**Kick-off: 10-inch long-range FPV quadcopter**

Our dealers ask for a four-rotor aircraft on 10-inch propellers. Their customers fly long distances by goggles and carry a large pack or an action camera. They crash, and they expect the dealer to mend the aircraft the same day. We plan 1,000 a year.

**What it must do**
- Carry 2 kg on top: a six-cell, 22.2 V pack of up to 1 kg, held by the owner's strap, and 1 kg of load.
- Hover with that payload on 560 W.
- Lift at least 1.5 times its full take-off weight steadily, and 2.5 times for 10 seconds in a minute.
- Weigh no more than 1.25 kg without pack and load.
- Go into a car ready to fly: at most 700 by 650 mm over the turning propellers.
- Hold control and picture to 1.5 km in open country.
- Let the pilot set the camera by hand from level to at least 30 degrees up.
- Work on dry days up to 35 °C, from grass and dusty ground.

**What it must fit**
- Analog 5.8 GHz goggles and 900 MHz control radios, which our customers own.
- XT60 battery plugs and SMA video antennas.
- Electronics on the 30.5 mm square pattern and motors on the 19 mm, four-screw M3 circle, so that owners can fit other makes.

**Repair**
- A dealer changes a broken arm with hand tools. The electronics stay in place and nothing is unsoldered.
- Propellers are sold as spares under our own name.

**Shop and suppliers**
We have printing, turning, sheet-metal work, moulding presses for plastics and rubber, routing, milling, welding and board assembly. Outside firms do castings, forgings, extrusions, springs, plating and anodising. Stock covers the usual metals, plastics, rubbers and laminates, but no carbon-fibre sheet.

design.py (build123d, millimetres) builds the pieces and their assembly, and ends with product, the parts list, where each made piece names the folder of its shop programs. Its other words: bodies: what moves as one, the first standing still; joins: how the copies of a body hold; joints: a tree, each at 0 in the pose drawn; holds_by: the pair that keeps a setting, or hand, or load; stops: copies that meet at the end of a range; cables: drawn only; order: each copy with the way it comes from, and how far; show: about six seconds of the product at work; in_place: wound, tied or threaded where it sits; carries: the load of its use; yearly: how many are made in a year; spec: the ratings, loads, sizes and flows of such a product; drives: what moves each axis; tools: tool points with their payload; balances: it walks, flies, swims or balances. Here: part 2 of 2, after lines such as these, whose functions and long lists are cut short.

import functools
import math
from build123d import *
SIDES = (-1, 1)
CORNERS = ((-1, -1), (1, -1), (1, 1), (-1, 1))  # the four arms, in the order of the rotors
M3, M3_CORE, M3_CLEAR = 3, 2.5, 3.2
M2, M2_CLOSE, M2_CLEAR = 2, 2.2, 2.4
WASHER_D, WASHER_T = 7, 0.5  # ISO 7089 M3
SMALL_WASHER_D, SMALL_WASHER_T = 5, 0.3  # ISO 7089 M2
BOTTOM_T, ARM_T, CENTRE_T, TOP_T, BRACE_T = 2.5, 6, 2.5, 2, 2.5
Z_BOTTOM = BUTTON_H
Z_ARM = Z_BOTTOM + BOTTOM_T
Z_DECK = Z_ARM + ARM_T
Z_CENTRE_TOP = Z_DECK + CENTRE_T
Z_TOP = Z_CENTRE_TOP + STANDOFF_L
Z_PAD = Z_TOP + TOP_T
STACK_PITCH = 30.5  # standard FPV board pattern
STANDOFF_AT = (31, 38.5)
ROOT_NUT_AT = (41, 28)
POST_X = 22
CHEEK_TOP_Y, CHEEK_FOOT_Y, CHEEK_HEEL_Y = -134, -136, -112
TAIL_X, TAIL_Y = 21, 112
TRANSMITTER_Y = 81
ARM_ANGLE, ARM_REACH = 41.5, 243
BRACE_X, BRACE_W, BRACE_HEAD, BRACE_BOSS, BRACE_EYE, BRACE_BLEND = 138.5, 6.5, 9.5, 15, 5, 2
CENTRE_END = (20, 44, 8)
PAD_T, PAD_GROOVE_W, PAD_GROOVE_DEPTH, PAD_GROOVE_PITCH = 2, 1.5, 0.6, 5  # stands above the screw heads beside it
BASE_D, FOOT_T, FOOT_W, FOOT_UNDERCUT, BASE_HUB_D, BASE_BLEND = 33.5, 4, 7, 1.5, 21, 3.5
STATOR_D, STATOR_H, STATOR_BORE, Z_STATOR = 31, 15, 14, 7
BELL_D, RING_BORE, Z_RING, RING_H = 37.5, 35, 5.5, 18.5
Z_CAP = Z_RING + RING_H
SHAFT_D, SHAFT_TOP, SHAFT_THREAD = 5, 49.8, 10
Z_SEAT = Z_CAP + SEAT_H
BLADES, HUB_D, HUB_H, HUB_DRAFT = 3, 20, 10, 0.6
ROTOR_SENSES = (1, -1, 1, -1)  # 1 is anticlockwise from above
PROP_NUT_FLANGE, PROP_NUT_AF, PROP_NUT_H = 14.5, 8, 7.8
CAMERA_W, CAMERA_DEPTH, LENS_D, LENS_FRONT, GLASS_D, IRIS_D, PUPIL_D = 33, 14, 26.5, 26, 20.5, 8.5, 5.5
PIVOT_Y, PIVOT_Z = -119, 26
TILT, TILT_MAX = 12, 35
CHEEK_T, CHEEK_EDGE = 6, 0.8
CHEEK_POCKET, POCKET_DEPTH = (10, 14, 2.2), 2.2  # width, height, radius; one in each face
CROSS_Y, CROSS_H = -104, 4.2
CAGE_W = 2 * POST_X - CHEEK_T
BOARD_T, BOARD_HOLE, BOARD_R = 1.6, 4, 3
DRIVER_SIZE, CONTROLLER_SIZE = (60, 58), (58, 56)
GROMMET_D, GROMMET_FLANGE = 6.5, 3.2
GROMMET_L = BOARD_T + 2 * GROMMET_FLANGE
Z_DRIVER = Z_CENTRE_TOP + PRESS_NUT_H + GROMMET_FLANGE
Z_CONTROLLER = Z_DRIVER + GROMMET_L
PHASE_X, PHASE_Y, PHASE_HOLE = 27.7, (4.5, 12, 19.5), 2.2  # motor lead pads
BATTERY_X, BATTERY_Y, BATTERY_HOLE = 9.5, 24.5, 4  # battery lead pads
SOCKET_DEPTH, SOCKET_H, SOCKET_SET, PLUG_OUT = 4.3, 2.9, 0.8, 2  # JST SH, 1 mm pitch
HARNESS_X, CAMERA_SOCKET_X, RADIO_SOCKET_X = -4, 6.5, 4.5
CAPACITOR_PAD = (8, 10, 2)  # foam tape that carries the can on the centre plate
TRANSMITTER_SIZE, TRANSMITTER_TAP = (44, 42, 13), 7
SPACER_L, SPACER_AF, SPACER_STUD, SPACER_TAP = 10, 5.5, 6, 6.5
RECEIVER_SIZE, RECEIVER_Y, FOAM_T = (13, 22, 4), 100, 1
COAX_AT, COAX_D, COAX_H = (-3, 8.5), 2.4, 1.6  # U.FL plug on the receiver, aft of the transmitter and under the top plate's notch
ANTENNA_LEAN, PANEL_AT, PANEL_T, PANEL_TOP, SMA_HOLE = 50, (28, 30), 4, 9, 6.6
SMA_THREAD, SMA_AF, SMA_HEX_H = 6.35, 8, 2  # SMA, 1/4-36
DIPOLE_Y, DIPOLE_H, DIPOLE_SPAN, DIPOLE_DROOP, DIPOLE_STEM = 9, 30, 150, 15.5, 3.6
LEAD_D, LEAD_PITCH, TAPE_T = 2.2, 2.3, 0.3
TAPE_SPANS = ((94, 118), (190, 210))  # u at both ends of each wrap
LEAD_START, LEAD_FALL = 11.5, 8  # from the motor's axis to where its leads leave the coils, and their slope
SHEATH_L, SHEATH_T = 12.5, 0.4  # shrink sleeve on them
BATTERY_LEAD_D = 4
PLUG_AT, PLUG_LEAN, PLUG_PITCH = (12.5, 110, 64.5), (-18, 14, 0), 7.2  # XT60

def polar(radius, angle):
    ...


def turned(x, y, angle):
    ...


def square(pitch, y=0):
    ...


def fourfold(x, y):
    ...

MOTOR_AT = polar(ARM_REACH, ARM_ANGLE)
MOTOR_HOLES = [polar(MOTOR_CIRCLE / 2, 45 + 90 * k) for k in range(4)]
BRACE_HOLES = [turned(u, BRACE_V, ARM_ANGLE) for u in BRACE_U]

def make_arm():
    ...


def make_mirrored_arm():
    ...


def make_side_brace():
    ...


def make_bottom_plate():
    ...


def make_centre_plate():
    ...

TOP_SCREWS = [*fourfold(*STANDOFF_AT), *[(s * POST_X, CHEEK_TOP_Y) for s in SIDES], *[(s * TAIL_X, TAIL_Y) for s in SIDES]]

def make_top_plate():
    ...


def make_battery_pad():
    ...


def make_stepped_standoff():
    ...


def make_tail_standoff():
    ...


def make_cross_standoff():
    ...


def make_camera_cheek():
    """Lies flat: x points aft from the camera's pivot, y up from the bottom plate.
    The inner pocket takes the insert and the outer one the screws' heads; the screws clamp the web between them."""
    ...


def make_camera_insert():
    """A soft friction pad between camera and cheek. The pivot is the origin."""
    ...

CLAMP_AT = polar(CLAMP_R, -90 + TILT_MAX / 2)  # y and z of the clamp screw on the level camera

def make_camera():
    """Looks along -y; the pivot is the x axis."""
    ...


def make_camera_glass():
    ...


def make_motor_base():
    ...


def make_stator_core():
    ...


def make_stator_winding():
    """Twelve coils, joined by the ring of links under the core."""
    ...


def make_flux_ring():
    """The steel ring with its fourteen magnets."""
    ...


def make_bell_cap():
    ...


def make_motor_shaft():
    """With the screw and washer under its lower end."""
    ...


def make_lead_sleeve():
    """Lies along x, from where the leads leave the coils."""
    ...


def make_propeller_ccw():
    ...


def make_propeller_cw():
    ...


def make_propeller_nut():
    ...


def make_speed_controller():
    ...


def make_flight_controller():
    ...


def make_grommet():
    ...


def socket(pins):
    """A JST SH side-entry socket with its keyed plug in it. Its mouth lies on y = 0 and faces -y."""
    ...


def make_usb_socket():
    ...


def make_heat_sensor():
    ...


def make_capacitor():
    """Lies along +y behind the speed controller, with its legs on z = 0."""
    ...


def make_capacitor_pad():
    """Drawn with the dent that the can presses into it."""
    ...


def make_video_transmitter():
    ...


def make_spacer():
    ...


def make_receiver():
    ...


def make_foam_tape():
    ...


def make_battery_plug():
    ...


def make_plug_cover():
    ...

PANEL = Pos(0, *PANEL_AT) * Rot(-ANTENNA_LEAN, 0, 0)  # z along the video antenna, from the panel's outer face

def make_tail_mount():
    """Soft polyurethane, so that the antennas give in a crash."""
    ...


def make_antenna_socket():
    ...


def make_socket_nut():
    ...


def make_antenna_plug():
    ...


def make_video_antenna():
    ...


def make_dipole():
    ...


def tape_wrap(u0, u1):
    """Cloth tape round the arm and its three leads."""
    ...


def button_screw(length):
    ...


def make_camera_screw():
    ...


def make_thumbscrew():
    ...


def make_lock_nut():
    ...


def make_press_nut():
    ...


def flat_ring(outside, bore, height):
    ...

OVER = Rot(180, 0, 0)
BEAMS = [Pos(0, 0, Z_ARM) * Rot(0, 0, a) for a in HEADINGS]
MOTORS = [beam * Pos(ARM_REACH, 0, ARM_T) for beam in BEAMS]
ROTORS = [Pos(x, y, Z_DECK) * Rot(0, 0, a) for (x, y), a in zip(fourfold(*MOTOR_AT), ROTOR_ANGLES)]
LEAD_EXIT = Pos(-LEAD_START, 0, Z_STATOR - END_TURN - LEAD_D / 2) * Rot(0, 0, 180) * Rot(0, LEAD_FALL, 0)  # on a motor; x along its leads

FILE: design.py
BRACE_SCREWS = [p for hole in BRACE_HOLES for p in fourfold(*hole)]
CAMERA = Pos(0, PIVOT_Y, PIVOT_Z) * Rot(-TILT, 0, 0)
SIDEWAYS = {s: Location(Plane((0, 0, 0), x_dir=(0, s, 0), z_dir=(s, 0, 0))) for s in SIDES}  # z out to that side, y up
CAMERA_SEATS = [CAMERA * Pos(s * (CAGE_W / 2 + CHEEK_T - POCKET_DEPTH), y, z) * SIDEWAYS[s] for s in SIDES for y, z in ((0, 0), CLAMP_AT)]
TAIL = Pos(0, TAIL_Y, Z_ARM)
PLUG = Pos(*PLUG_AT) * Rot(*PLUG_LEAN)
AFT = Rot(0, 0, 180)
Z_TRANSMITTER = Z_ARM + SPACER_L
HARNESS_SOCKETS = [Pos(HARNESS_X, SOCKET_SET - size[1] / 2, z + BOARD_T) for size, z in ((DRIVER_SIZE, Z_DRIVER), (CONTROLLER_SIZE, Z_CONTROLLER))]
CAMERA_SOCKET = Pos(CAMERA_SOCKET_X, SOCKET_SET - CONTROLLER_SIZE[1] / 2, Z_CONTROLLER + BOARD_T)
VIDEO_SOCKET, RADIO_SOCKET = (Pos(s * RADIO_SOCKET_X, CONTROLLER_SIZE[1] / 2 - SOCKET_SET, Z_CONTROLLER + BOARD_T) * AFT for s in SIDES)
RECEIVER = Pos(0, RECEIVER_Y, Z_ARM + FOAM_T)
USB_SOCKET = Pos(CONTROLLER_SIZE[0] / 2 + 0.5, 0, Z_CONTROLLER + BOARD_T) * Rot(0, 0, 90)

if __name__ == "__main__":
    arm, mirrored_arm, brace, post, tail_post = make_arm(), make_mirrored_arm(), make_side_brace(), make_stepped_standoff(), make_tail_standoff()
    cheek, insert = make_camera_cheek(), make_camera_insert()
    base, core, winding, sleeve = make_motor_base(), make_stator_core(), make_stator_winding(), make_lead_sleeve()
    ring, cap, shaft = make_flux_ring(), make_bell_cap(), make_motor_shaft()
    ccw, cw, prop_nut = make_propeller_ccw(), make_propeller_cw(), make_propeller_nut()
    screw = {length: button_screw(length) for length in (8, 10, 14, 20, 35)}
    lock_nut, press_nut, washer, camera_screw = make_lock_nut(), make_press_nut(), flat_ring(WASHER_D, M3_CLEAR, WASHER_T), make_camera_screw()
    small_washer, thumbscrew = flat_ring(SMALL_WASHER_D, M2_CLOSE, SMALL_WASHER_T), make_thumbscrew()
    grommet, spacer, wide_socket = make_grommet(), make_spacer(), socket(8)
    inner_tape, outer_tape = (tape_wrap(*span) for span in TAPE_SPANS)
    assembly = Compound(children=[
        Pos(0, 0, Z_BOTTOM) * make_bottom_plate(),  # Bottom plate-1
        *[beam * arm for beam in BEAMS[::2]],  # Arm
        *[beam * mirrored_arm for beam in BEAMS[1::2]],  # Mirrored arm
        Pos(0, 0, Z_DECK) * make_centre_plate(),  # Centre plate-1
        *[Pos(x, y, Z_CENTRE_TOP) * press_nut for x, y in fourfold(*ROOT_NUT_AT) + square(STACK_PITCH)],  # Press nut
        *[Pos(x, y, Z_BOTTOM) * OVER * screw[14] for x, y in fourfold(*ROOT_NUT_AT)],  # Root screw
        *[Pos(x, y, Z_BOTTOM) * OVER * screw[20] for x, y in fourfold(*STANDOFF_AT)],  # Standoff screw
        *[Pos(x, y, Z_BOTTOM) * OVER * screw[35] for x, y in square(STACK_PITCH)],  # Stack screw
        *[Pos(x, y, Z_CENTRE_TOP) * post for x, y in fourfold(*STANDOFF_AT)],  # Stepped standoff
        *[Pos(s * BRACE_X, 0, Z_DECK) * Rot(0, 0, 90 - 90 * s) * brace for s in SIDES],  # Side brace
        *[Pos(x, y, Z_DECK + BRACE_T) * screw[8] for x, y in BRACE_SCREWS],  # Brace screw
        *[place * base for place in MOTORS],  # Motor base
        *[place * Pos(0, 0, Z_STATOR) * core for place in MOTORS],  # Stator core
        *[place * Pos(0, 0, Z_STATOR) * winding for place in MOTORS],  # Stator winding
        *[place * LEAD_EXIT * sleeve for place in MOTORS],  # Lead sleeve
        *[place * shaft for place in ROTORS],  # Motor shaft
        *[place * Pos(0, 0, Z_CAP) * cap for place in ROTORS],  # Bell cap
        *[place * Pos(0, 0, Z_RING) * ring for place in ROTORS],  # Flux ring
        *[place * Pos(x, y, -ARM_T) * OVER * screw[10] for place in MOTORS for x, y in MOTOR_HOLES],  # Motor screw
        *[place * Pos(0, 0, Z_SEAT) * ccw for place in ROTORS[::2]],  # Propeller CCW
        *[place * Pos(0, 0, Z_SEAT) * cw for place in ROTORS[1::2]],  # Propeller CW
        *[place * Pos(0, 0, Z_SEAT + HUB_H) * prop_nut for place in ROTORS],  # Propeller nut
        *[beam * Pos(TAPE_SPANS[0][0], 0, 0) * inner_tape for beam in BEAMS],  # Inner tape wrap
        *[beam * Pos(TAPE_SPANS[1][0], 0, 0) * outer_tape for beam in BEAMS],  # Outer tape wrap
        Pos(0, 0, Z_DRIVER) * make_speed_controller(),  # Speed controller-1
        Pos(0, 0, Z_DRIVER + BOARD_T) * make_heat_sensor(),  # Heat sensor-1
        Pos(0, 0, Z_CONTROLLER) * make_flight_controller(),  # Flight controller-1
        *[Pos(x, y, z) * grommet for z in (Z_DRIVER, Z_CONTROLLER) for x, y in square(STACK_PITCH)],  # Grommet
        *[Pos(x, y, Z_CONTROLLER + BOARD_T + GROMMET_FLANGE) * lock_nut for x, y in square(STACK_PITCH)],  # Stack nut
        Pos(0, DRIVER_SIZE[1] / 2 + 1, Z_DRIVER + BOARD_T) * make_capacitor(),  # Capacitor-1
        Pos(0, CENTRE_END[1] - 1 - CAPACITOR_PAD[1] / 2, Z_CENTRE_TOP) * make_capacitor_pad(),  # Capacitor pad-1
        *[place * wide_socket for place in HARNESS_SOCKETS],  # Harness socket
        CAMERA_SOCKET * socket(3),  # Camera socket-1
        VIDEO_SOCKET * socket(5),  # Video socket-1
        RADIO_SOCKET * socket(4),  # Radio socket-1
        USB_SOCKET * make_usb_socket(),  # USB socket-1
        Pos(0, RECEIVER_Y, Z_ARM) * make_foam_tape(),  # Foam tape-1
        RECEIVER * make_receiver(),  # Receiver-1
        *[Pos(x, y, Z_ARM) * spacer for x, y in square(STACK_PITCH, TRANSMITTER_Y)],  # Spacer
        Pos(0, TRANSMITTER_Y, Z_TRANSMITTER) * make_video_transmitter(),  # Video transmitter-1
        *[Pos(x, y, Z_BOTTOM) * OVER * screw[8] for x, y in square(STACK_PITCH, TRANSMITTER_Y)],  # Transmitter screw
        PLUG * make_battery_plug(),  # Battery plug-1
        PLUG * make_plug_cover(),  # Plug cover-1
        *[Pos(s * POST_X - CHEEK_T / 2, PIVOT_Y, Z_ARM) * SIDEWAYS[1] * cheek for s in SIDES],  # Camera cheek
        *[Pos(s * CAMERA_W / 2, PIVOT_Y, PIVOT_Z) * SIDEWAYS[s] * insert for s in SIDES],  # Camera insert
        CAMERA * make_camera(),  # Camera-1
        CAMERA * make_camera_glass(),  # Camera glass-1
        *[place * small_washer for place in CAMERA_SEATS],  # Camera washer
        *[place * Pos(0, 0, SMALL_WASHER_T) * camera_screw for place in CAMERA_SEATS[::2]],  # Camera screw
        *[place * Pos(0, 0, SMALL_WASHER_T) * thumbscrew for place in CAMERA_SEATS[1::2]],  # Camera thumbscrew
        Pos(-CAGE_W / 2, CROSS_Y, Z_ARM + CROSS_H) * SIDEWAYS[1] * make_cross_standoff(),  # Cross standoff-1
        *[Pos(s * (POST_X + CHEEK_T / 2), CROSS_Y, Z_ARM + CROSS_H) * SIDEWAYS[s] * washer for s in SIDES],  # Cross washer
        *[Pos(s * (POST_X + CHEEK_T / 2 + WASHER_T), CROSS_Y, Z_ARM + CROSS_H) * SIDEWAYS[s] * screw[14] for s in SIDES],  # Cross screw
        *[Pos(s * x, y, Z_BOTTOM) * OVER * screw[8] for x, y in ((POST_X, CHEEK_FOOT_Y), (POST_X, CHEEK_HEEL_Y), (TAIL_X, TAIL_Y)) for s in SIDES],  # Belly screw
        *[Pos(s * TAIL_X, TAIL_Y, Z_ARM) * tail_post for s in SIDES],  # Tail standoff
        TAIL * make_tail_mount(),  # Tail mount-1
        TAIL * PANEL * make_antenna_socket(),  # Antenna socket-1
        TAIL * PANEL * make_socket_nut(),  # Socket nut-1
        TAIL * PANEL * make_antenna_plug(),  # Antenna plug-1
        TAIL * PANEL * make_video_antenna(),  # Video antenna-1
        TAIL * Pos(0, DIPOLE_Y, DIPOLE_H) * make_dipole(),  # Dipole-1
        Pos(0, 0, Z_TOP) * make_top_plate(),  # Top plate-1
        *[Pos(x, y, Z_PAD) * screw[8] for x, y in TOP_SCREWS],  # Top screw
        Pos(0, 0, Z_PAD) * make_battery_pad(),  # Battery pad-1
    ])


def one(name, k=1):
    return f"{name}-{k}"


def many(name, count, first=1):
    return [one(name, k) for k in range(first, first + count)]


def thread(male, d, pitch, start, end):
    return {"male": male, "d": d, "pitch": pitch, "from": list(start), "to": list(end)}


def put(copies, way=None, travel=20):
    return {"put": copies if isinstance(copies, list) else [copies], **({"from": list(way), "travel": travel} if way else {})}


def cable(d, finish, *points):
    """points: (place, direction) on the frame, or (place, direction, body)."""
    return {"d": d, "finish": finish, "through": [[p[2] if len(p) > 2 else "frame", [round(v, 2) for v in p[0]], [round(v, 3) for v in p[1]]] for p in points]}


def on(place, x, y, z):
    return tuple((place * Pos(x, y, z)).position)


def motor_lead(a, b, k):
    """Phase k of the motor in corner a, b: from its coils along the arm to its pad."""
    v, deck = (k - 1) * LEAD_PITCH, Z_DECK + LEAD_D / 2
    along = lambda u, v, z: (*(s * c for s, c in zip((a, b), turned(u, v, ARM_ANGLE))), z)
    way = lambda angle, rise=0: (-a * polar(1, angle)[0], -b * polar(1, angle)[1], rise)  # inward
    return cable(LEAD_D, "black rubber",
                 *[(along(ARM_REACH + u, v, Z_DECK + z), way(ARM_ANGLE, -math.tan(math.radians(LEAD_FALL))))
                   for u, _, z in (on(LEAD_EXIT, run, 0, 0) for run in (0, SHEATH_L + 1))],
                 (along(TAPE_SPANS[1][1], v, deck), way(ARM_ANGLE)),
                 (along(TAPE_SPANS[0][0] - 8, v, deck), way(ARM_ANGLE)),
                 ((a * (50.5 - 2.2 * k), b * (31 + 0.8 * k), Z_CENTRE_TOP + 1.5 + 0.5 * k), way(68, 0.15)),
                 ((a * 39, b * (8.5 + 6.3 * k), Z_DRIVER + BOARD_T + 0.5), way(45 - 8 * k, 0.3)),
                 ((a * PHASE_X, b * PHASE_Y[k], Z_DRIVER + BOARD_T + LEAD_D / 2), way(0)))


ABOVE, BELOW, FORE, BACK = (0, 0, 1), (0, 0, -1), (0, -1, 0), (0, 1, 0)
ANTENNA_WAY = (0, *reversed(polar(1, ANTENNA_LEAN)))
LAMINATE = {"material": "phenolic laminate", "finish": "#2b2c2f plastic"}
ARM_STOCK = {"material": "aluminium 7075-T6", "finish": "black anodised"}
ARMS = ("Arm-1", "Mirrored arm-1", "Arm-2", "Mirrored arm-2")
MOTOR = "brushless outrunner motor 3115, 900 KV, shaft 5, 25.2 V 60 A, with leads"
FPV_CAMERA = "analog CMOS FPV camera, 5 V 0.6 W, wide lens, brass M2 inserts"
ANTENNA = "5.8 GHz circular-polarised antenna with SMA plug, 95 mm"
PIGTAIL = "SMA bulkhead socket on an MMCX pigtail"
XT60 = "XT60H battery plug with cover, 60 A, 120 A in bursts"
ROTOR_NAMES = ("front right rotor", "front left rotor", "rear left rotor", "rear right rotor")  # as the pilot sees them
PROPELLERS = ("Propeller CCW-1", "Propeller CW-1", "Propeller CCW-2", "Propeller CW-2")
MOTOR_FIXED, MOTOR_TURNING = ("Motor base", "Stator core", "Stator winding", "Lead sleeve"), ("Motor shaft", "Bell cap", "Flux ring")
CAMERA_CLAMP = (*many("Camera washer", 4), *many("Camera screw", 2), *many("Camera thumbscrew", 2))
SMA_PITCH = 0.706
MOTOR_RATED, MOTOR_PEAK, MOTOR_RPM = 0.35, 0.63, 14000  # 0.0106 N m an ampere, at 33 A and at 60 A


def motor_steps(k):
    return [put([one(name, k) for name in MOTOR_FIXED + MOTOR_TURNING], ABOVE, 15), put(many("Motor screw", 4, 4 * k - 3), BELOW, 15)]


def grommet_steps(first):
    return [{"put": many("Grommet", 4, first), "from": list(ABOVE), "travel": 10}]


def battery_lead(s, finish):
    plug_way = tuple(Vector(on(PLUG, 0, 0, 1)) - Vector(on(PLUG, 0, 0, 0)))
    x = 4.2 + s * 2.2
    return cable(BATTERY_LEAD_D, finish,
                 ((s * BATTERY_X, BATTERY_Y, Z_DRIVER + BOARD_T + BATTERY_LEAD_D / 2), BACK),
                 ((s * BATTERY_X, 58, 31), BACK), ((x, 90, 31), BACK), ((x, 101, 35.5), (0.05, 1, 1)),
                 ((x + 2, 106.5, 47), (0.27, 0.15, 1)), (on(PLUG, s * PLUG_PITCH / 2, 0, 0), plug_way))


def wire_end(place, pin, pins):
    return on(place, pin - (pins - 1) / 2, -PLUG_OUT, SOCKET_H / 2)


WIRE_D = 0.9
CAMERA_BACK = (0, *polar(1, -TILT))
RECEIVER_Z = Z_ARM + FOAM_T + RECEIVER_SIZE[2] / 2
TRANSMITTER_Z = Z_TRANSMITTER + TRANSMITTER_SIZE[2] / 2

product = {
    "name": "10-inch long-range analog FPV quadcopter",
    "yearly": 1000,
    "pieces": {
        "Bottom plate": {"folder": "bottom_plate", **LAMINATE},
        "Centre plate": {"folder": "centre_plate", **LAMINATE},
        "Top plate": {"folder": "top_plate", **LAMINATE},
        "Arm": {"folder": "arm", **ARM_STOCK},
        "Mirrored arm": {"folder": "mirrored_arm", **ARM_STOCK},
        "Side brace": {"folder": "side_brace", **LAMINATE},
        "Battery pad": {"folder": "battery_pad", "material": "rubber EPDM", "finish": "black rubber"},
        "Stepped standoff": {"folder": "stepped_standoff", "material": "aluminium 6061-T6", "finish": "aluminium"},
        "Tail standoff": {"folder": "tail_standoff", "material": "aluminium 6061-T6", "finish": "aluminium"},
        "Cross standoff": {"folder": "cross_standoff", "material": "aluminium 6061-T6", "finish": "aluminium"},
        "Camera cheek": {"folder": "camera_cheek", "material": "aluminium 6061-T6", "finish": "black anodised"},
        "Camera insert": {"folder": "camera_insert", "material": "TPU", "finish": "black plastic"},
        "Tail mount": {"folder": "tail_mount", "material": "TPU", "finish": "black plastic"},
        "Propeller CCW": {"folder": "propeller_ccw", "material": "PA6-GF30", "finish": "#f8423f plastic"},
        "Propeller CW": {"folder": "propeller_cw", "material": "PA6-GF30", "finish": "#f8423f plastic"},
        "Speed controller": {"folder": "speed_controller", "material": "FR4", "finish": "#c0202a plastic"},
        "Flight controller": {"folder": "flight_controller", "material": "FR4", "finish": "#c0202a plastic"},
        "Motor base": {"bought": MOTOR, "material": "aluminium 7075-T6", "finish": "#2b9fd0 anodised", "grams": 11,
                       "threads": [thread(False, M3, 0.5, (x, y, 0), (x, y, FOOT_T)) for x, y in MOTOR_HOLES]},
        "Stator core": {"bought": MOTOR, "material": "silicon steel", "finish": "dark grey paint", "grams": 36},
        "Stator winding": {"bought": MOTOR, "material": "copper", "finish": "copper", "grams": 17},
        "Lead sleeve": {"bought": MOTOR, "material": "rubber", "finish": "#34353b plastic", "grams": 0.1},
        "Motor shaft": {"bought": MOTOR, "material": "stainless steel 420", "finish": "stainless steel", "grams": 7,
                        "threads": [thread(True, SHAFT_D, 0.8, (0, 0, SHAFT_TOP - SHAFT_THREAD), (0, 0, SHAFT_TOP))]},
        "Bell cap": {"bought": MOTOR, "material": "aluminium 7075-T6", "finish": "#2b9fd0 anodised", "grams": 6},
        "Flux ring": {"bought": MOTOR, "material": "steel", "finish": "#34353b paint", "grams": 37},
        "Propeller nut": {"bought": "propeller lock nut M5 with wide flange and nylon insert", "material": "steel", "finish": "blackened steel", "grams": 2.6,
                          "threads": [thread(False, SHAFT_D, 0.8, (0, 0, 0), (0, 0, PROP_NUT_H))]},
        "Motor screw": {"bought": "ISO7380 M3x10"},
        "Root screw": {"bought": "ISO7380 M3x14", "finish": "stainless steel"},
        "Standoff screw": {"bought": "ISO7380 M3x20"},
        "Stack screw": {"bought": "ISO7380 M3x35"},
        "Brace screw": {"bought": "ISO7380 M3x8", "finish": "stainless steel"},
        "Cross screw": {"bought": "ISO7380 M3x14", "finish": "blackened steel"},
        "Cross washer": {"bought": "ISO7089 M3", "finish": "blackened steel"},
        "Belly screw": {"bought": "ISO7380 M3x8"},
        "Top screw": {"bought": "ISO7380 M3x8", "finish": "stainless steel"},
        "Transmitter screw": {"bought": "ISO7380 M3x8"},
        "Camera screw": {"bought": "ISO4762 M2x10"},
        "Camera thumbscrew": {"bought": "knurled thumbscrew M2 x 10, head 8 x 4 on a 2.5 mm neck", "material": "stainless steel", "finish": "stainless steel", "grams": 1.9,
                              "threads": [thread(True, M2, 0.4, (0, 0, 0), (0, 0, -10))]},
        "Camera washer": {"bought": "ISO7089 M2"},
        "Press nut": {"bought": "CLINCH M3"},
        "Stack nut": {"bought": "ISO10511 M3"},
        "Spacer": {"bought": "male-female hexagon standoff M3 x 10 + 6, 5.5 across flats, aluminium", "material": "aluminium", "finish": "plain aluminium", "grams": 0.7,
                   "threads": [thread(False, M3, 0.5, (0, 0, 0), (0, 0, SPACER_TAP)), thread(True, M3, 0.5, (0, 0, SPACER_L), (0, 0, SPACER_L + SPACER_STUD))]},
        "Grommet": {"bought": "soft-mount grommet M3 x 8 for a 4 mm hole", "material": "silicone", "finish": "black rubber", "grams": 0.2},
        "Inner tape wrap": {"bought": "cloth tape, 24 wide", "material": "fabric", "finish": "#26262a plastic", "grams": 0.3},
        "Outer tape wrap": {"bought": "cloth tape, 20 wide", "material": "fabric", "finish": "#26262a plastic", "grams": 0.2},
        "Capacitor": {"bought": "polymer capacitor 680 uF 35 V, 10 x 20, 18 milliohm, 4.7 A of ripple", "material": "aluminium", "finish": "black plastic", "grams": 2.6},
        "Capacitor pad": {"bought": "double-sided foam tape, 2 mm", "material": "foam", "finish": "grey plastic", "grams": 0.1},
        "Heat sensor": {"bought": "NTC thermistor 10 kilohm, glass-coated chip 1206", "material": "glass", "finish": "black plastic", "grams": 0.02},
        "Harness socket": {"bought": "JST SH socket and plug, 8 pins", "material": "PA6", "finish": "white plastic", "grams": 0.3},
        "Camera socket": {"bought": "JST SH socket and plug, 3 pins", "material": "PA6", "finish": "white plastic", "grams": 0.15},
        "Radio socket": {"bought": "JST SH socket and plug, 4 pins", "material": "PA6", "finish": "white plastic", "grams": 0.2},
        "Video socket": {"bought": "JST SH socket and plug, 5 pins", "material": "PA6", "finish": "white plastic", "grams": 0.2},
        "USB socket": {"bought": "USB-C board socket", "material": "stainless steel", "finish": "nickel", "grams": 0.7},
        "Video transmitter": {"bought": "5.8 GHz analog video transmitter with heat sink, 200 to 1000 mW, 9 V 5 W", "material": "aluminium", "finish": "#d9882b anodised", "grams": 24,
                              "threads": [thread(False, M3, 0.5, (x, y, 0), (x, y, TRANSMITTER_TAP)) for x, y in square(STACK_PITCH)]},
        "Receiver": {"bought": "900 MHz control receiver in shrink sleeve, 5 V 0.3 W", "material": "FR4", "finish": "black plastic", "grams": 2},
        "Foam tape": {"bought": "double-sided foam tape, 1 mm", "material": "foam", "finish": "grey plastic", "grams": 0.1},
        "Battery plug": {"bought": XT60, "material": "PA6", "finish": "#f5d94a plastic", "grams": 4},
        "Plug cover": {"bought": XT60, "material": "PA6", "finish": "#6c6d72 plastic", "grams": 1},
        "Camera": {"bought": FPV_CAMERA, "material": "ABS", "finish": "#1c1d24 plastic", "grams": 18,
                   "threads": [thread(False, M2, 0.4, (s * CAMERA_W / 2, y, z), (s * (CAMERA_W / 2 - 5), y, z)) for s in SIDES for y, z in ((0, 0), CLAMP_AT)]},
        "Camera glass": {"bought": FPV_CAMERA, "material": "glass", "finish": "#0a1424 plastic", "grams": 2},
        "Antenna socket": {"bought": PIGTAIL, "material": "brass", "finish": "gold", "grams": 3, "threads": [thread(True, SMA_THREAD, SMA_PITCH, (0, 0, SMA_HEX_H - PANEL_T), (0, 0, 7))]},
        "Socket nut": {"bought": "SMA nut 1/4-36", "material": "brass", "finish": "gold", "grams": 0.4, "threads": [thread(False, SMA_THREAD, SMA_PITCH, (0, 0, 0), (0, 0, 1.8))]},
        "Antenna plug": {"bought": ANTENNA, "material": "brass", "finish": "gold", "grams": 3, "threads": [thread(False, SMA_THREAD, SMA_PITCH, (0, 0, 3), (0, 0, 7))]},
        "Video antenna": {"bought": ANTENNA, "material": "ABS", "finish": "#222328 plastic", "grams": 6},
        "Dipole": {"bought": "900 MHz T dipole antenna with U.FL lead", "material": "TPE", "finish": "black plastic", "grams": 3},
    },
    "bodies": {
        "frame": ["Bottom plate-1"],
        **{name: [*[one(n, k) for n in (*MOTOR_TURNING, "Propeller nut")], PROPELLERS[k - 1]] for k, name in enumerate(ROTOR_NAMES, 1)},
        "camera": ["Camera-1", "Camera glass-1", *CAMERA_CLAMP],
    },
    "joins": [
        *[[nut, "Centre plate-1", "press"] for nut in many("Press nut", 8)],
        *[join for k in range(1, 5) for join in (
            *[[one("Brace screw", n), ARMS[k - 1], "glue"] for n in (k, k + 4)],  # threadlocker
            *[[copy, one("Motor base", k), "glue"] for copy in many("Motor screw", 4, 4 * k - 3)],  # threadlocker
            [one("Inner tape wrap", k), ARMS[k - 1], "glue"],
            [one("Outer tape wrap", k), ARMS[k - 1], "glue"])],
        ["Capacitor-1", "Speed controller-1", "solder"],
        ["Capacitor pad-1", "Centre plate-1", "glue"],
        ["Capacitor-1", "Capacitor pad-1", "glue"],
        ["Harness socket-1", "Speed controller-1", "solder"],
        ["Heat sensor-1", "Speed controller-1", "solder"],
        *[[copy, "Flight controller-1", "solder"] for copy in ("Harness socket-2", "Camera socket-1", "Video socket-1", "Radio socket-1", "USB socket-1")],
        ["Foam tape-1", "Bottom plate-1", "glue"],
        ["Receiver-1", "Foam tape-1", "glue"],
        *[[one("Camera insert", k), one("Camera cheek", k), "press"] for k in (1, 2)],
        *[[copy, "Tail mount-1", "press"] for copy in ("Dipole-1", *many("Tail standoff", 2))],
        ["Battery pad-1", "Top plate-1", "glue"],
    ],
    "joints": [
        *[{"name": name, "type": "hinge", "on": "frame", "moves": name, "at": [x, y, Z_DECK + Z_STATOR], "axis": [0, 0, sense]}
          for name, (x, y), sense in zip(ROTOR_NAMES, fourfold(*MOTOR_AT), ROTOR_SENSES)],
        {"name": "camera tilt", "type": "hinge", "on": "frame", "moves": "camera", "at": [0, PIVOT_Y, PIVOT_Z], "axis": [-1, 0, 0],
         "range": [-TILT, TILT_MAX - TILT], "holds_by": ["Camera insert-1", "Camera-1"]},
    ],
    "stops": [{"joint": "camera tilt", "at": at, "between": ["Camera thumbscrew-1", "Camera cheek-1"]} for at in (-TILT, TILT_MAX - TILT)],
    "drives": [{"joint": name, "by": [one("Stator core", k), one("Flux ring", k)], "rated": MOTOR_RATED, "peak": MOTOR_PEAK, "speed": 6 * MOTOR_RPM, "brake": False}
               for k, name in enumerate(ROTOR_NAMES, 1)],
    # A 1 kg six-cell pack and 1 kg of load. The rotors then lift 1.8 times the take-off weight steadily, and three times in bursts
    "tools": [{"on": "Battery pad-1", "at": [0, 0, Z_PAD + PAD_T], "payload_kg": 2}],
    "carries": [{"on": ["Battery pad-1"], "newtons": 60}],  # the payload in such a burst
    "balances": True,
    # Rails
    #   Battery, 22.2 V (25.2 V full), 9 A in hover with a light pack and 25 A with the full payload: XT60 plug (60 A steady, 120 A in bursts), two 12 AWG leads, speed controller
    #     It has no fuse, as is usual on such aircraft. The flight controller reads the shunt and holds the rail to the plug's rating:
    #     60 A steady, and up to 120 A for 10 s in a minute. That is 15 A and about 14 N a rotor steady, and 22 N in bursts
    #     Suppressor diodes on both boards clamp spikes; a polymer can and 24 ceramics on the speed controller take part of the ripple.
    #     At the steady 60 A it needs at least seven such cans, which are still to be placed
    #   12 V, 0.3 A and 3.3 V, 0.1 A: converters on the speed controller, for its gate drivers and processors
    #   Battery, 1 A: eight-core harness, to the flight controller
    #   9 V, 1 A at its socket: converter on the flight controller, for the video transmitter (0.6 A)
    #   5 V, 1 A: converter on the flight controller, or USB, each through its own diode; for camera (0.12 A), receiver (0.06 A)
    #     and the 3.3 V regulator of processor, sensors and overlay chip
    # Loads and signals
    #   Motors 1 to 4: bridges 1 to 4 of the speed controller, three 18 AWG leads each, 60 A in bursts; back voltage gives the rotor's angle
    #     At its rated torque a motor takes 22 A from the battery, at its peak 50 A. Each can have these to steer; all four share the rail's limit
    #   Motor commands, current signal and telemetry: eight-core harness
    #   Heat sensor: read by the speed controller and sent as telemetry; from 100 degrees C the flight controller holds the rail to 40 A
    #   Camera: three-core lead (5 V, ground, video) to the overlay chip
    #   Video transmitter: five-core lead (9 V, ground, video and its ground, control); coaxial pigtail to the SMA socket
    #   Receiver: four-core lead (5 V, ground, serial both ways); coaxial lead to the dipole
    #   The four leads have 8, 3, 5 and 4 pins, so that no plug fits another's socket
    #   Motion sensor and barometer: on the flight controller
    #   Stop: the radio's arm switch and the failsafe end the motor commands; the XT60 plug isolates the drives
    "cables": [
        *[motor_lead(a, b, k) for a, b in CORNERS for k in range(3)],
        battery_lead(-1, "black rubber"),
        battery_lead(1, "#e8402f plastic"),
        *[cable(WIRE_D, f"{colour} plastic", (wire_end(HARNESS_SOCKETS[0], k, 8), FORE),
                *[(Vector(wire_end(HARNESS_SOCKETS[0], k, 8)) + (0, y, z), way) for y, z, way in ((-9, -1, FORE), (-14, GROMMET_L / 2, ABOVE), (-9, GROMMET_L + 1, BACK))],
                (wire_end(HARNESS_SOCKETS[1], k, 8), BACK))
          for k, colour in enumerate(("black", "red", "white", "white", "white", "white", "yellow", "green"))],
        *[cable(WIRE_D, f"{colour} plastic", (wire_end(CAMERA_SOCKET, k, 3), FORE), ((CAMERA_SOCKET_X + k - 1, -60, 15), FORE),
                ((CAMERA_SOCKET_X + k - 2, -90, 35), (-0.15, -1, 0.1)),
                (on(CAMERA, k - 1, CAMERA_DEPTH / 2 + 2, CAMERA_W / 4), [-v for v in CAMERA_BACK], "camera"))
          for k, colour in enumerate(("yellow", "black", "red"))],
        *[cable(WIRE_D, f"{colour} plastic", (wire_end(VIDEO_SOCKET, k, 5), BACK), ((-RADIO_SOCKET_X + 2 - k, 46, 28.5), (0, 1, -0.25)),
                ((-RADIO_SOCKET_X + 2 - k, TRANSMITTER_Y - TRANSMITTER_SIZE[1] / 2 - PLUG_OUT, TRANSMITTER_Z), BACK))
          for k, colour in enumerate(("red", "black", "yellow", "black", "green"))],
        *[cable(WIRE_D, f"{colour} plastic", (wire_end(RADIO_SOCKET, k, 4), BACK), ((RADIO_SOCKET_X + 1 - k, 47, 29), BACK),
                ((RADIO_SOCKET_X - k, 54.5, 18), BELOW), ((1.5 - k, 70, RECEIVER_Z), BACK), ((1.5 - k, RECEIVER_Y - RECEIVER_SIZE[1] / 2, RECEIVER_Z), BACK))
          for k, colour in enumerate(("red", "black", "white", "blue"))],
        cable(1.8, "#b0773a plastic", ((RADIO_SOCKET_X, TRANSMITTER_Y + TRANSMITTER_SIZE[1] / 2 + PLUG_OUT, TRANSMITTER_Z), BACK),
              ((RADIO_SOCKET_X - 1, TAIL_Y + 9, TRANSMITTER_Z - 1), BACK), (on(TAIL * PANEL, 0, 0, -PANEL_T - 5), ANTENNA_WAY)),
        cable(1.2, "black plastic", (on(TAIL, 0, DIPOLE_Y, DIPOLE_H - 10), BELOW),
              (on(RECEIVER, COAX_AT[0], COAX_AT[1] + COAX_D / 2, RECEIVER_SIZE[2] + COAX_H / 2), FORE)),
    ],
    "order": [
        # The frame lies on a flat jig that carries the arms' ends. The standoffs' screws go in first, as pilots for the arms and the
        # centre plate; the butting roots clock the arms, and nothing is tightened until the braces are on
        put("Bottom plate-1"), put(many("Standoff screw", 4), BELOW, 25),
        *[put(copy, ABOVE) for copy in ARMS],
        {"group": "centre plate", "steps": [put("Centre plate-1"), put(many("Press nut", 8), ABOVE, 5)]},
        put("@centre plate", ABOVE),
        put(many("Stepped standoff", 4), ABOVE), put(many("Side brace", 2), ABOVE), put(many("Brace screw", 8), ABOVE),
        put(many("Root screw", 4), BELOW), put(many("Stack screw", 4), BELOW, 40),
        *[step for k in range(1, 5) for step in motor_steps(k)],
        {"group": "speed controller", "steps": [put("Speed controller-1"), put(["Harness socket-1", "Heat sensor-1", "Capacitor-1"], ABOVE), *grommet_steps(1)]},
        put("Capacitor pad-1", ABOVE), put("@speed controller", ABOVE, 35),
        {"put": many("Inner tape wrap", 4) + many("Outer tape wrap", 4), "in_place": "wound"},
        {"group": "flight controller", "steps": [
            put("Flight controller-1"), put(["Harness socket-2", "Camera socket-1", "Video socket-1", "Radio socket-1", "USB socket-1"], ABOVE), *grommet_steps(5)]},
        put("@flight controller", ABOVE, 25), put(many("Stack nut", 4), ABOVE),
        put("Foam tape-1", ABOVE), put("Receiver-1", ABOVE),
        {"group": "transmitter", "steps": [put("Video transmitter-1"), put(many("Spacer", 4), BELOW, 10)]},
        put("@transmitter", ABOVE), put(many("Transmitter screw", 4), BELOW),
        *[{"group": f"cheek {k}", "steps": [put(one("Camera cheek", k)), put(one("Camera insert", k), (-s, 0, 0), 5)]} for k, s in enumerate(SIDES, 1)],
        {"group": "camera cage", "steps": [
            put(["Camera-1", "Camera glass-1"]),
            put("@cheek 1", (-1, 0, 0)), put(many("Camera washer", 2), (-1, 0, 0)), put(["Camera screw-1", "Camera thumbscrew-1"], (-1, 0, 0)),
            put("Cross standoff-1", (1, 0, 0)), put("Cross washer-1", (-1, 0, 0)), put("Cross screw-1", (-1, 0, 0)),
            put("@cheek 2", (1, 0, 0)), put(many("Camera washer", 2, 3), (1, 0, 0)), put(["Camera screw-2", "Camera thumbscrew-2"], (1, 0, 0)),
            put("Cross washer-2", (1, 0, 0)), put("Cross screw-2", (1, 0, 0))]},
        put("@camera cage", ABOVE, 30), put(many("Belly screw", 4), BELOW),
        *[step for k in (1, 2) for step in (put(one("Tail standoff", k), ABOVE), put(one("Belly screw", 4 + k), BELOW))],
        {"group": "tail", "steps": [
            put("Tail mount-1"), {"put": ["Antenna socket-1"], "path": [[-11.5 * v for v in ANTENNA_WAY], [0, 0, -30]]},
            put("Socket nut-1", ANTENNA_WAY), put("Dipole-1", ABOVE, 30)]},
        put("@tail", ABOVE, 40),  # both coaxial leads are plugged in now, behind the transmitter
        put("Top plate-1", ABOVE), put(many("Top screw", 8), ABOVE), put("Battery pad-1", ABOVE),
        put(["Battery plug-1", "Plug cover-1"], ABOVE),  # its leads are soldered on with the speed controller and bent up only now
        put(["Antenna plug-1", "Video antenna-1"], ANTENNA_WAY),
        put(list(PROPELLERS), ABOVE, 25), put(many("Propeller nut", 4), ABOVE),
    ],
    "show": [
        {"move": {"camera tilt": TILT_MAX - TILT}, "seconds": 1},
        {"move": {name: 360 for name in ROTOR_NAMES}, "seconds": 1.5},
        {"move": {name: 2160 for name in ROTOR_NAMES}, "seconds": 3, "steady": True},
        {"move": {"camera tilt": 0}, "seconds": 0.8},
    ],
    "spec": {"grams": 920, "volts": 22.2, "watts": 560},  # watts in hover with the full payload
}
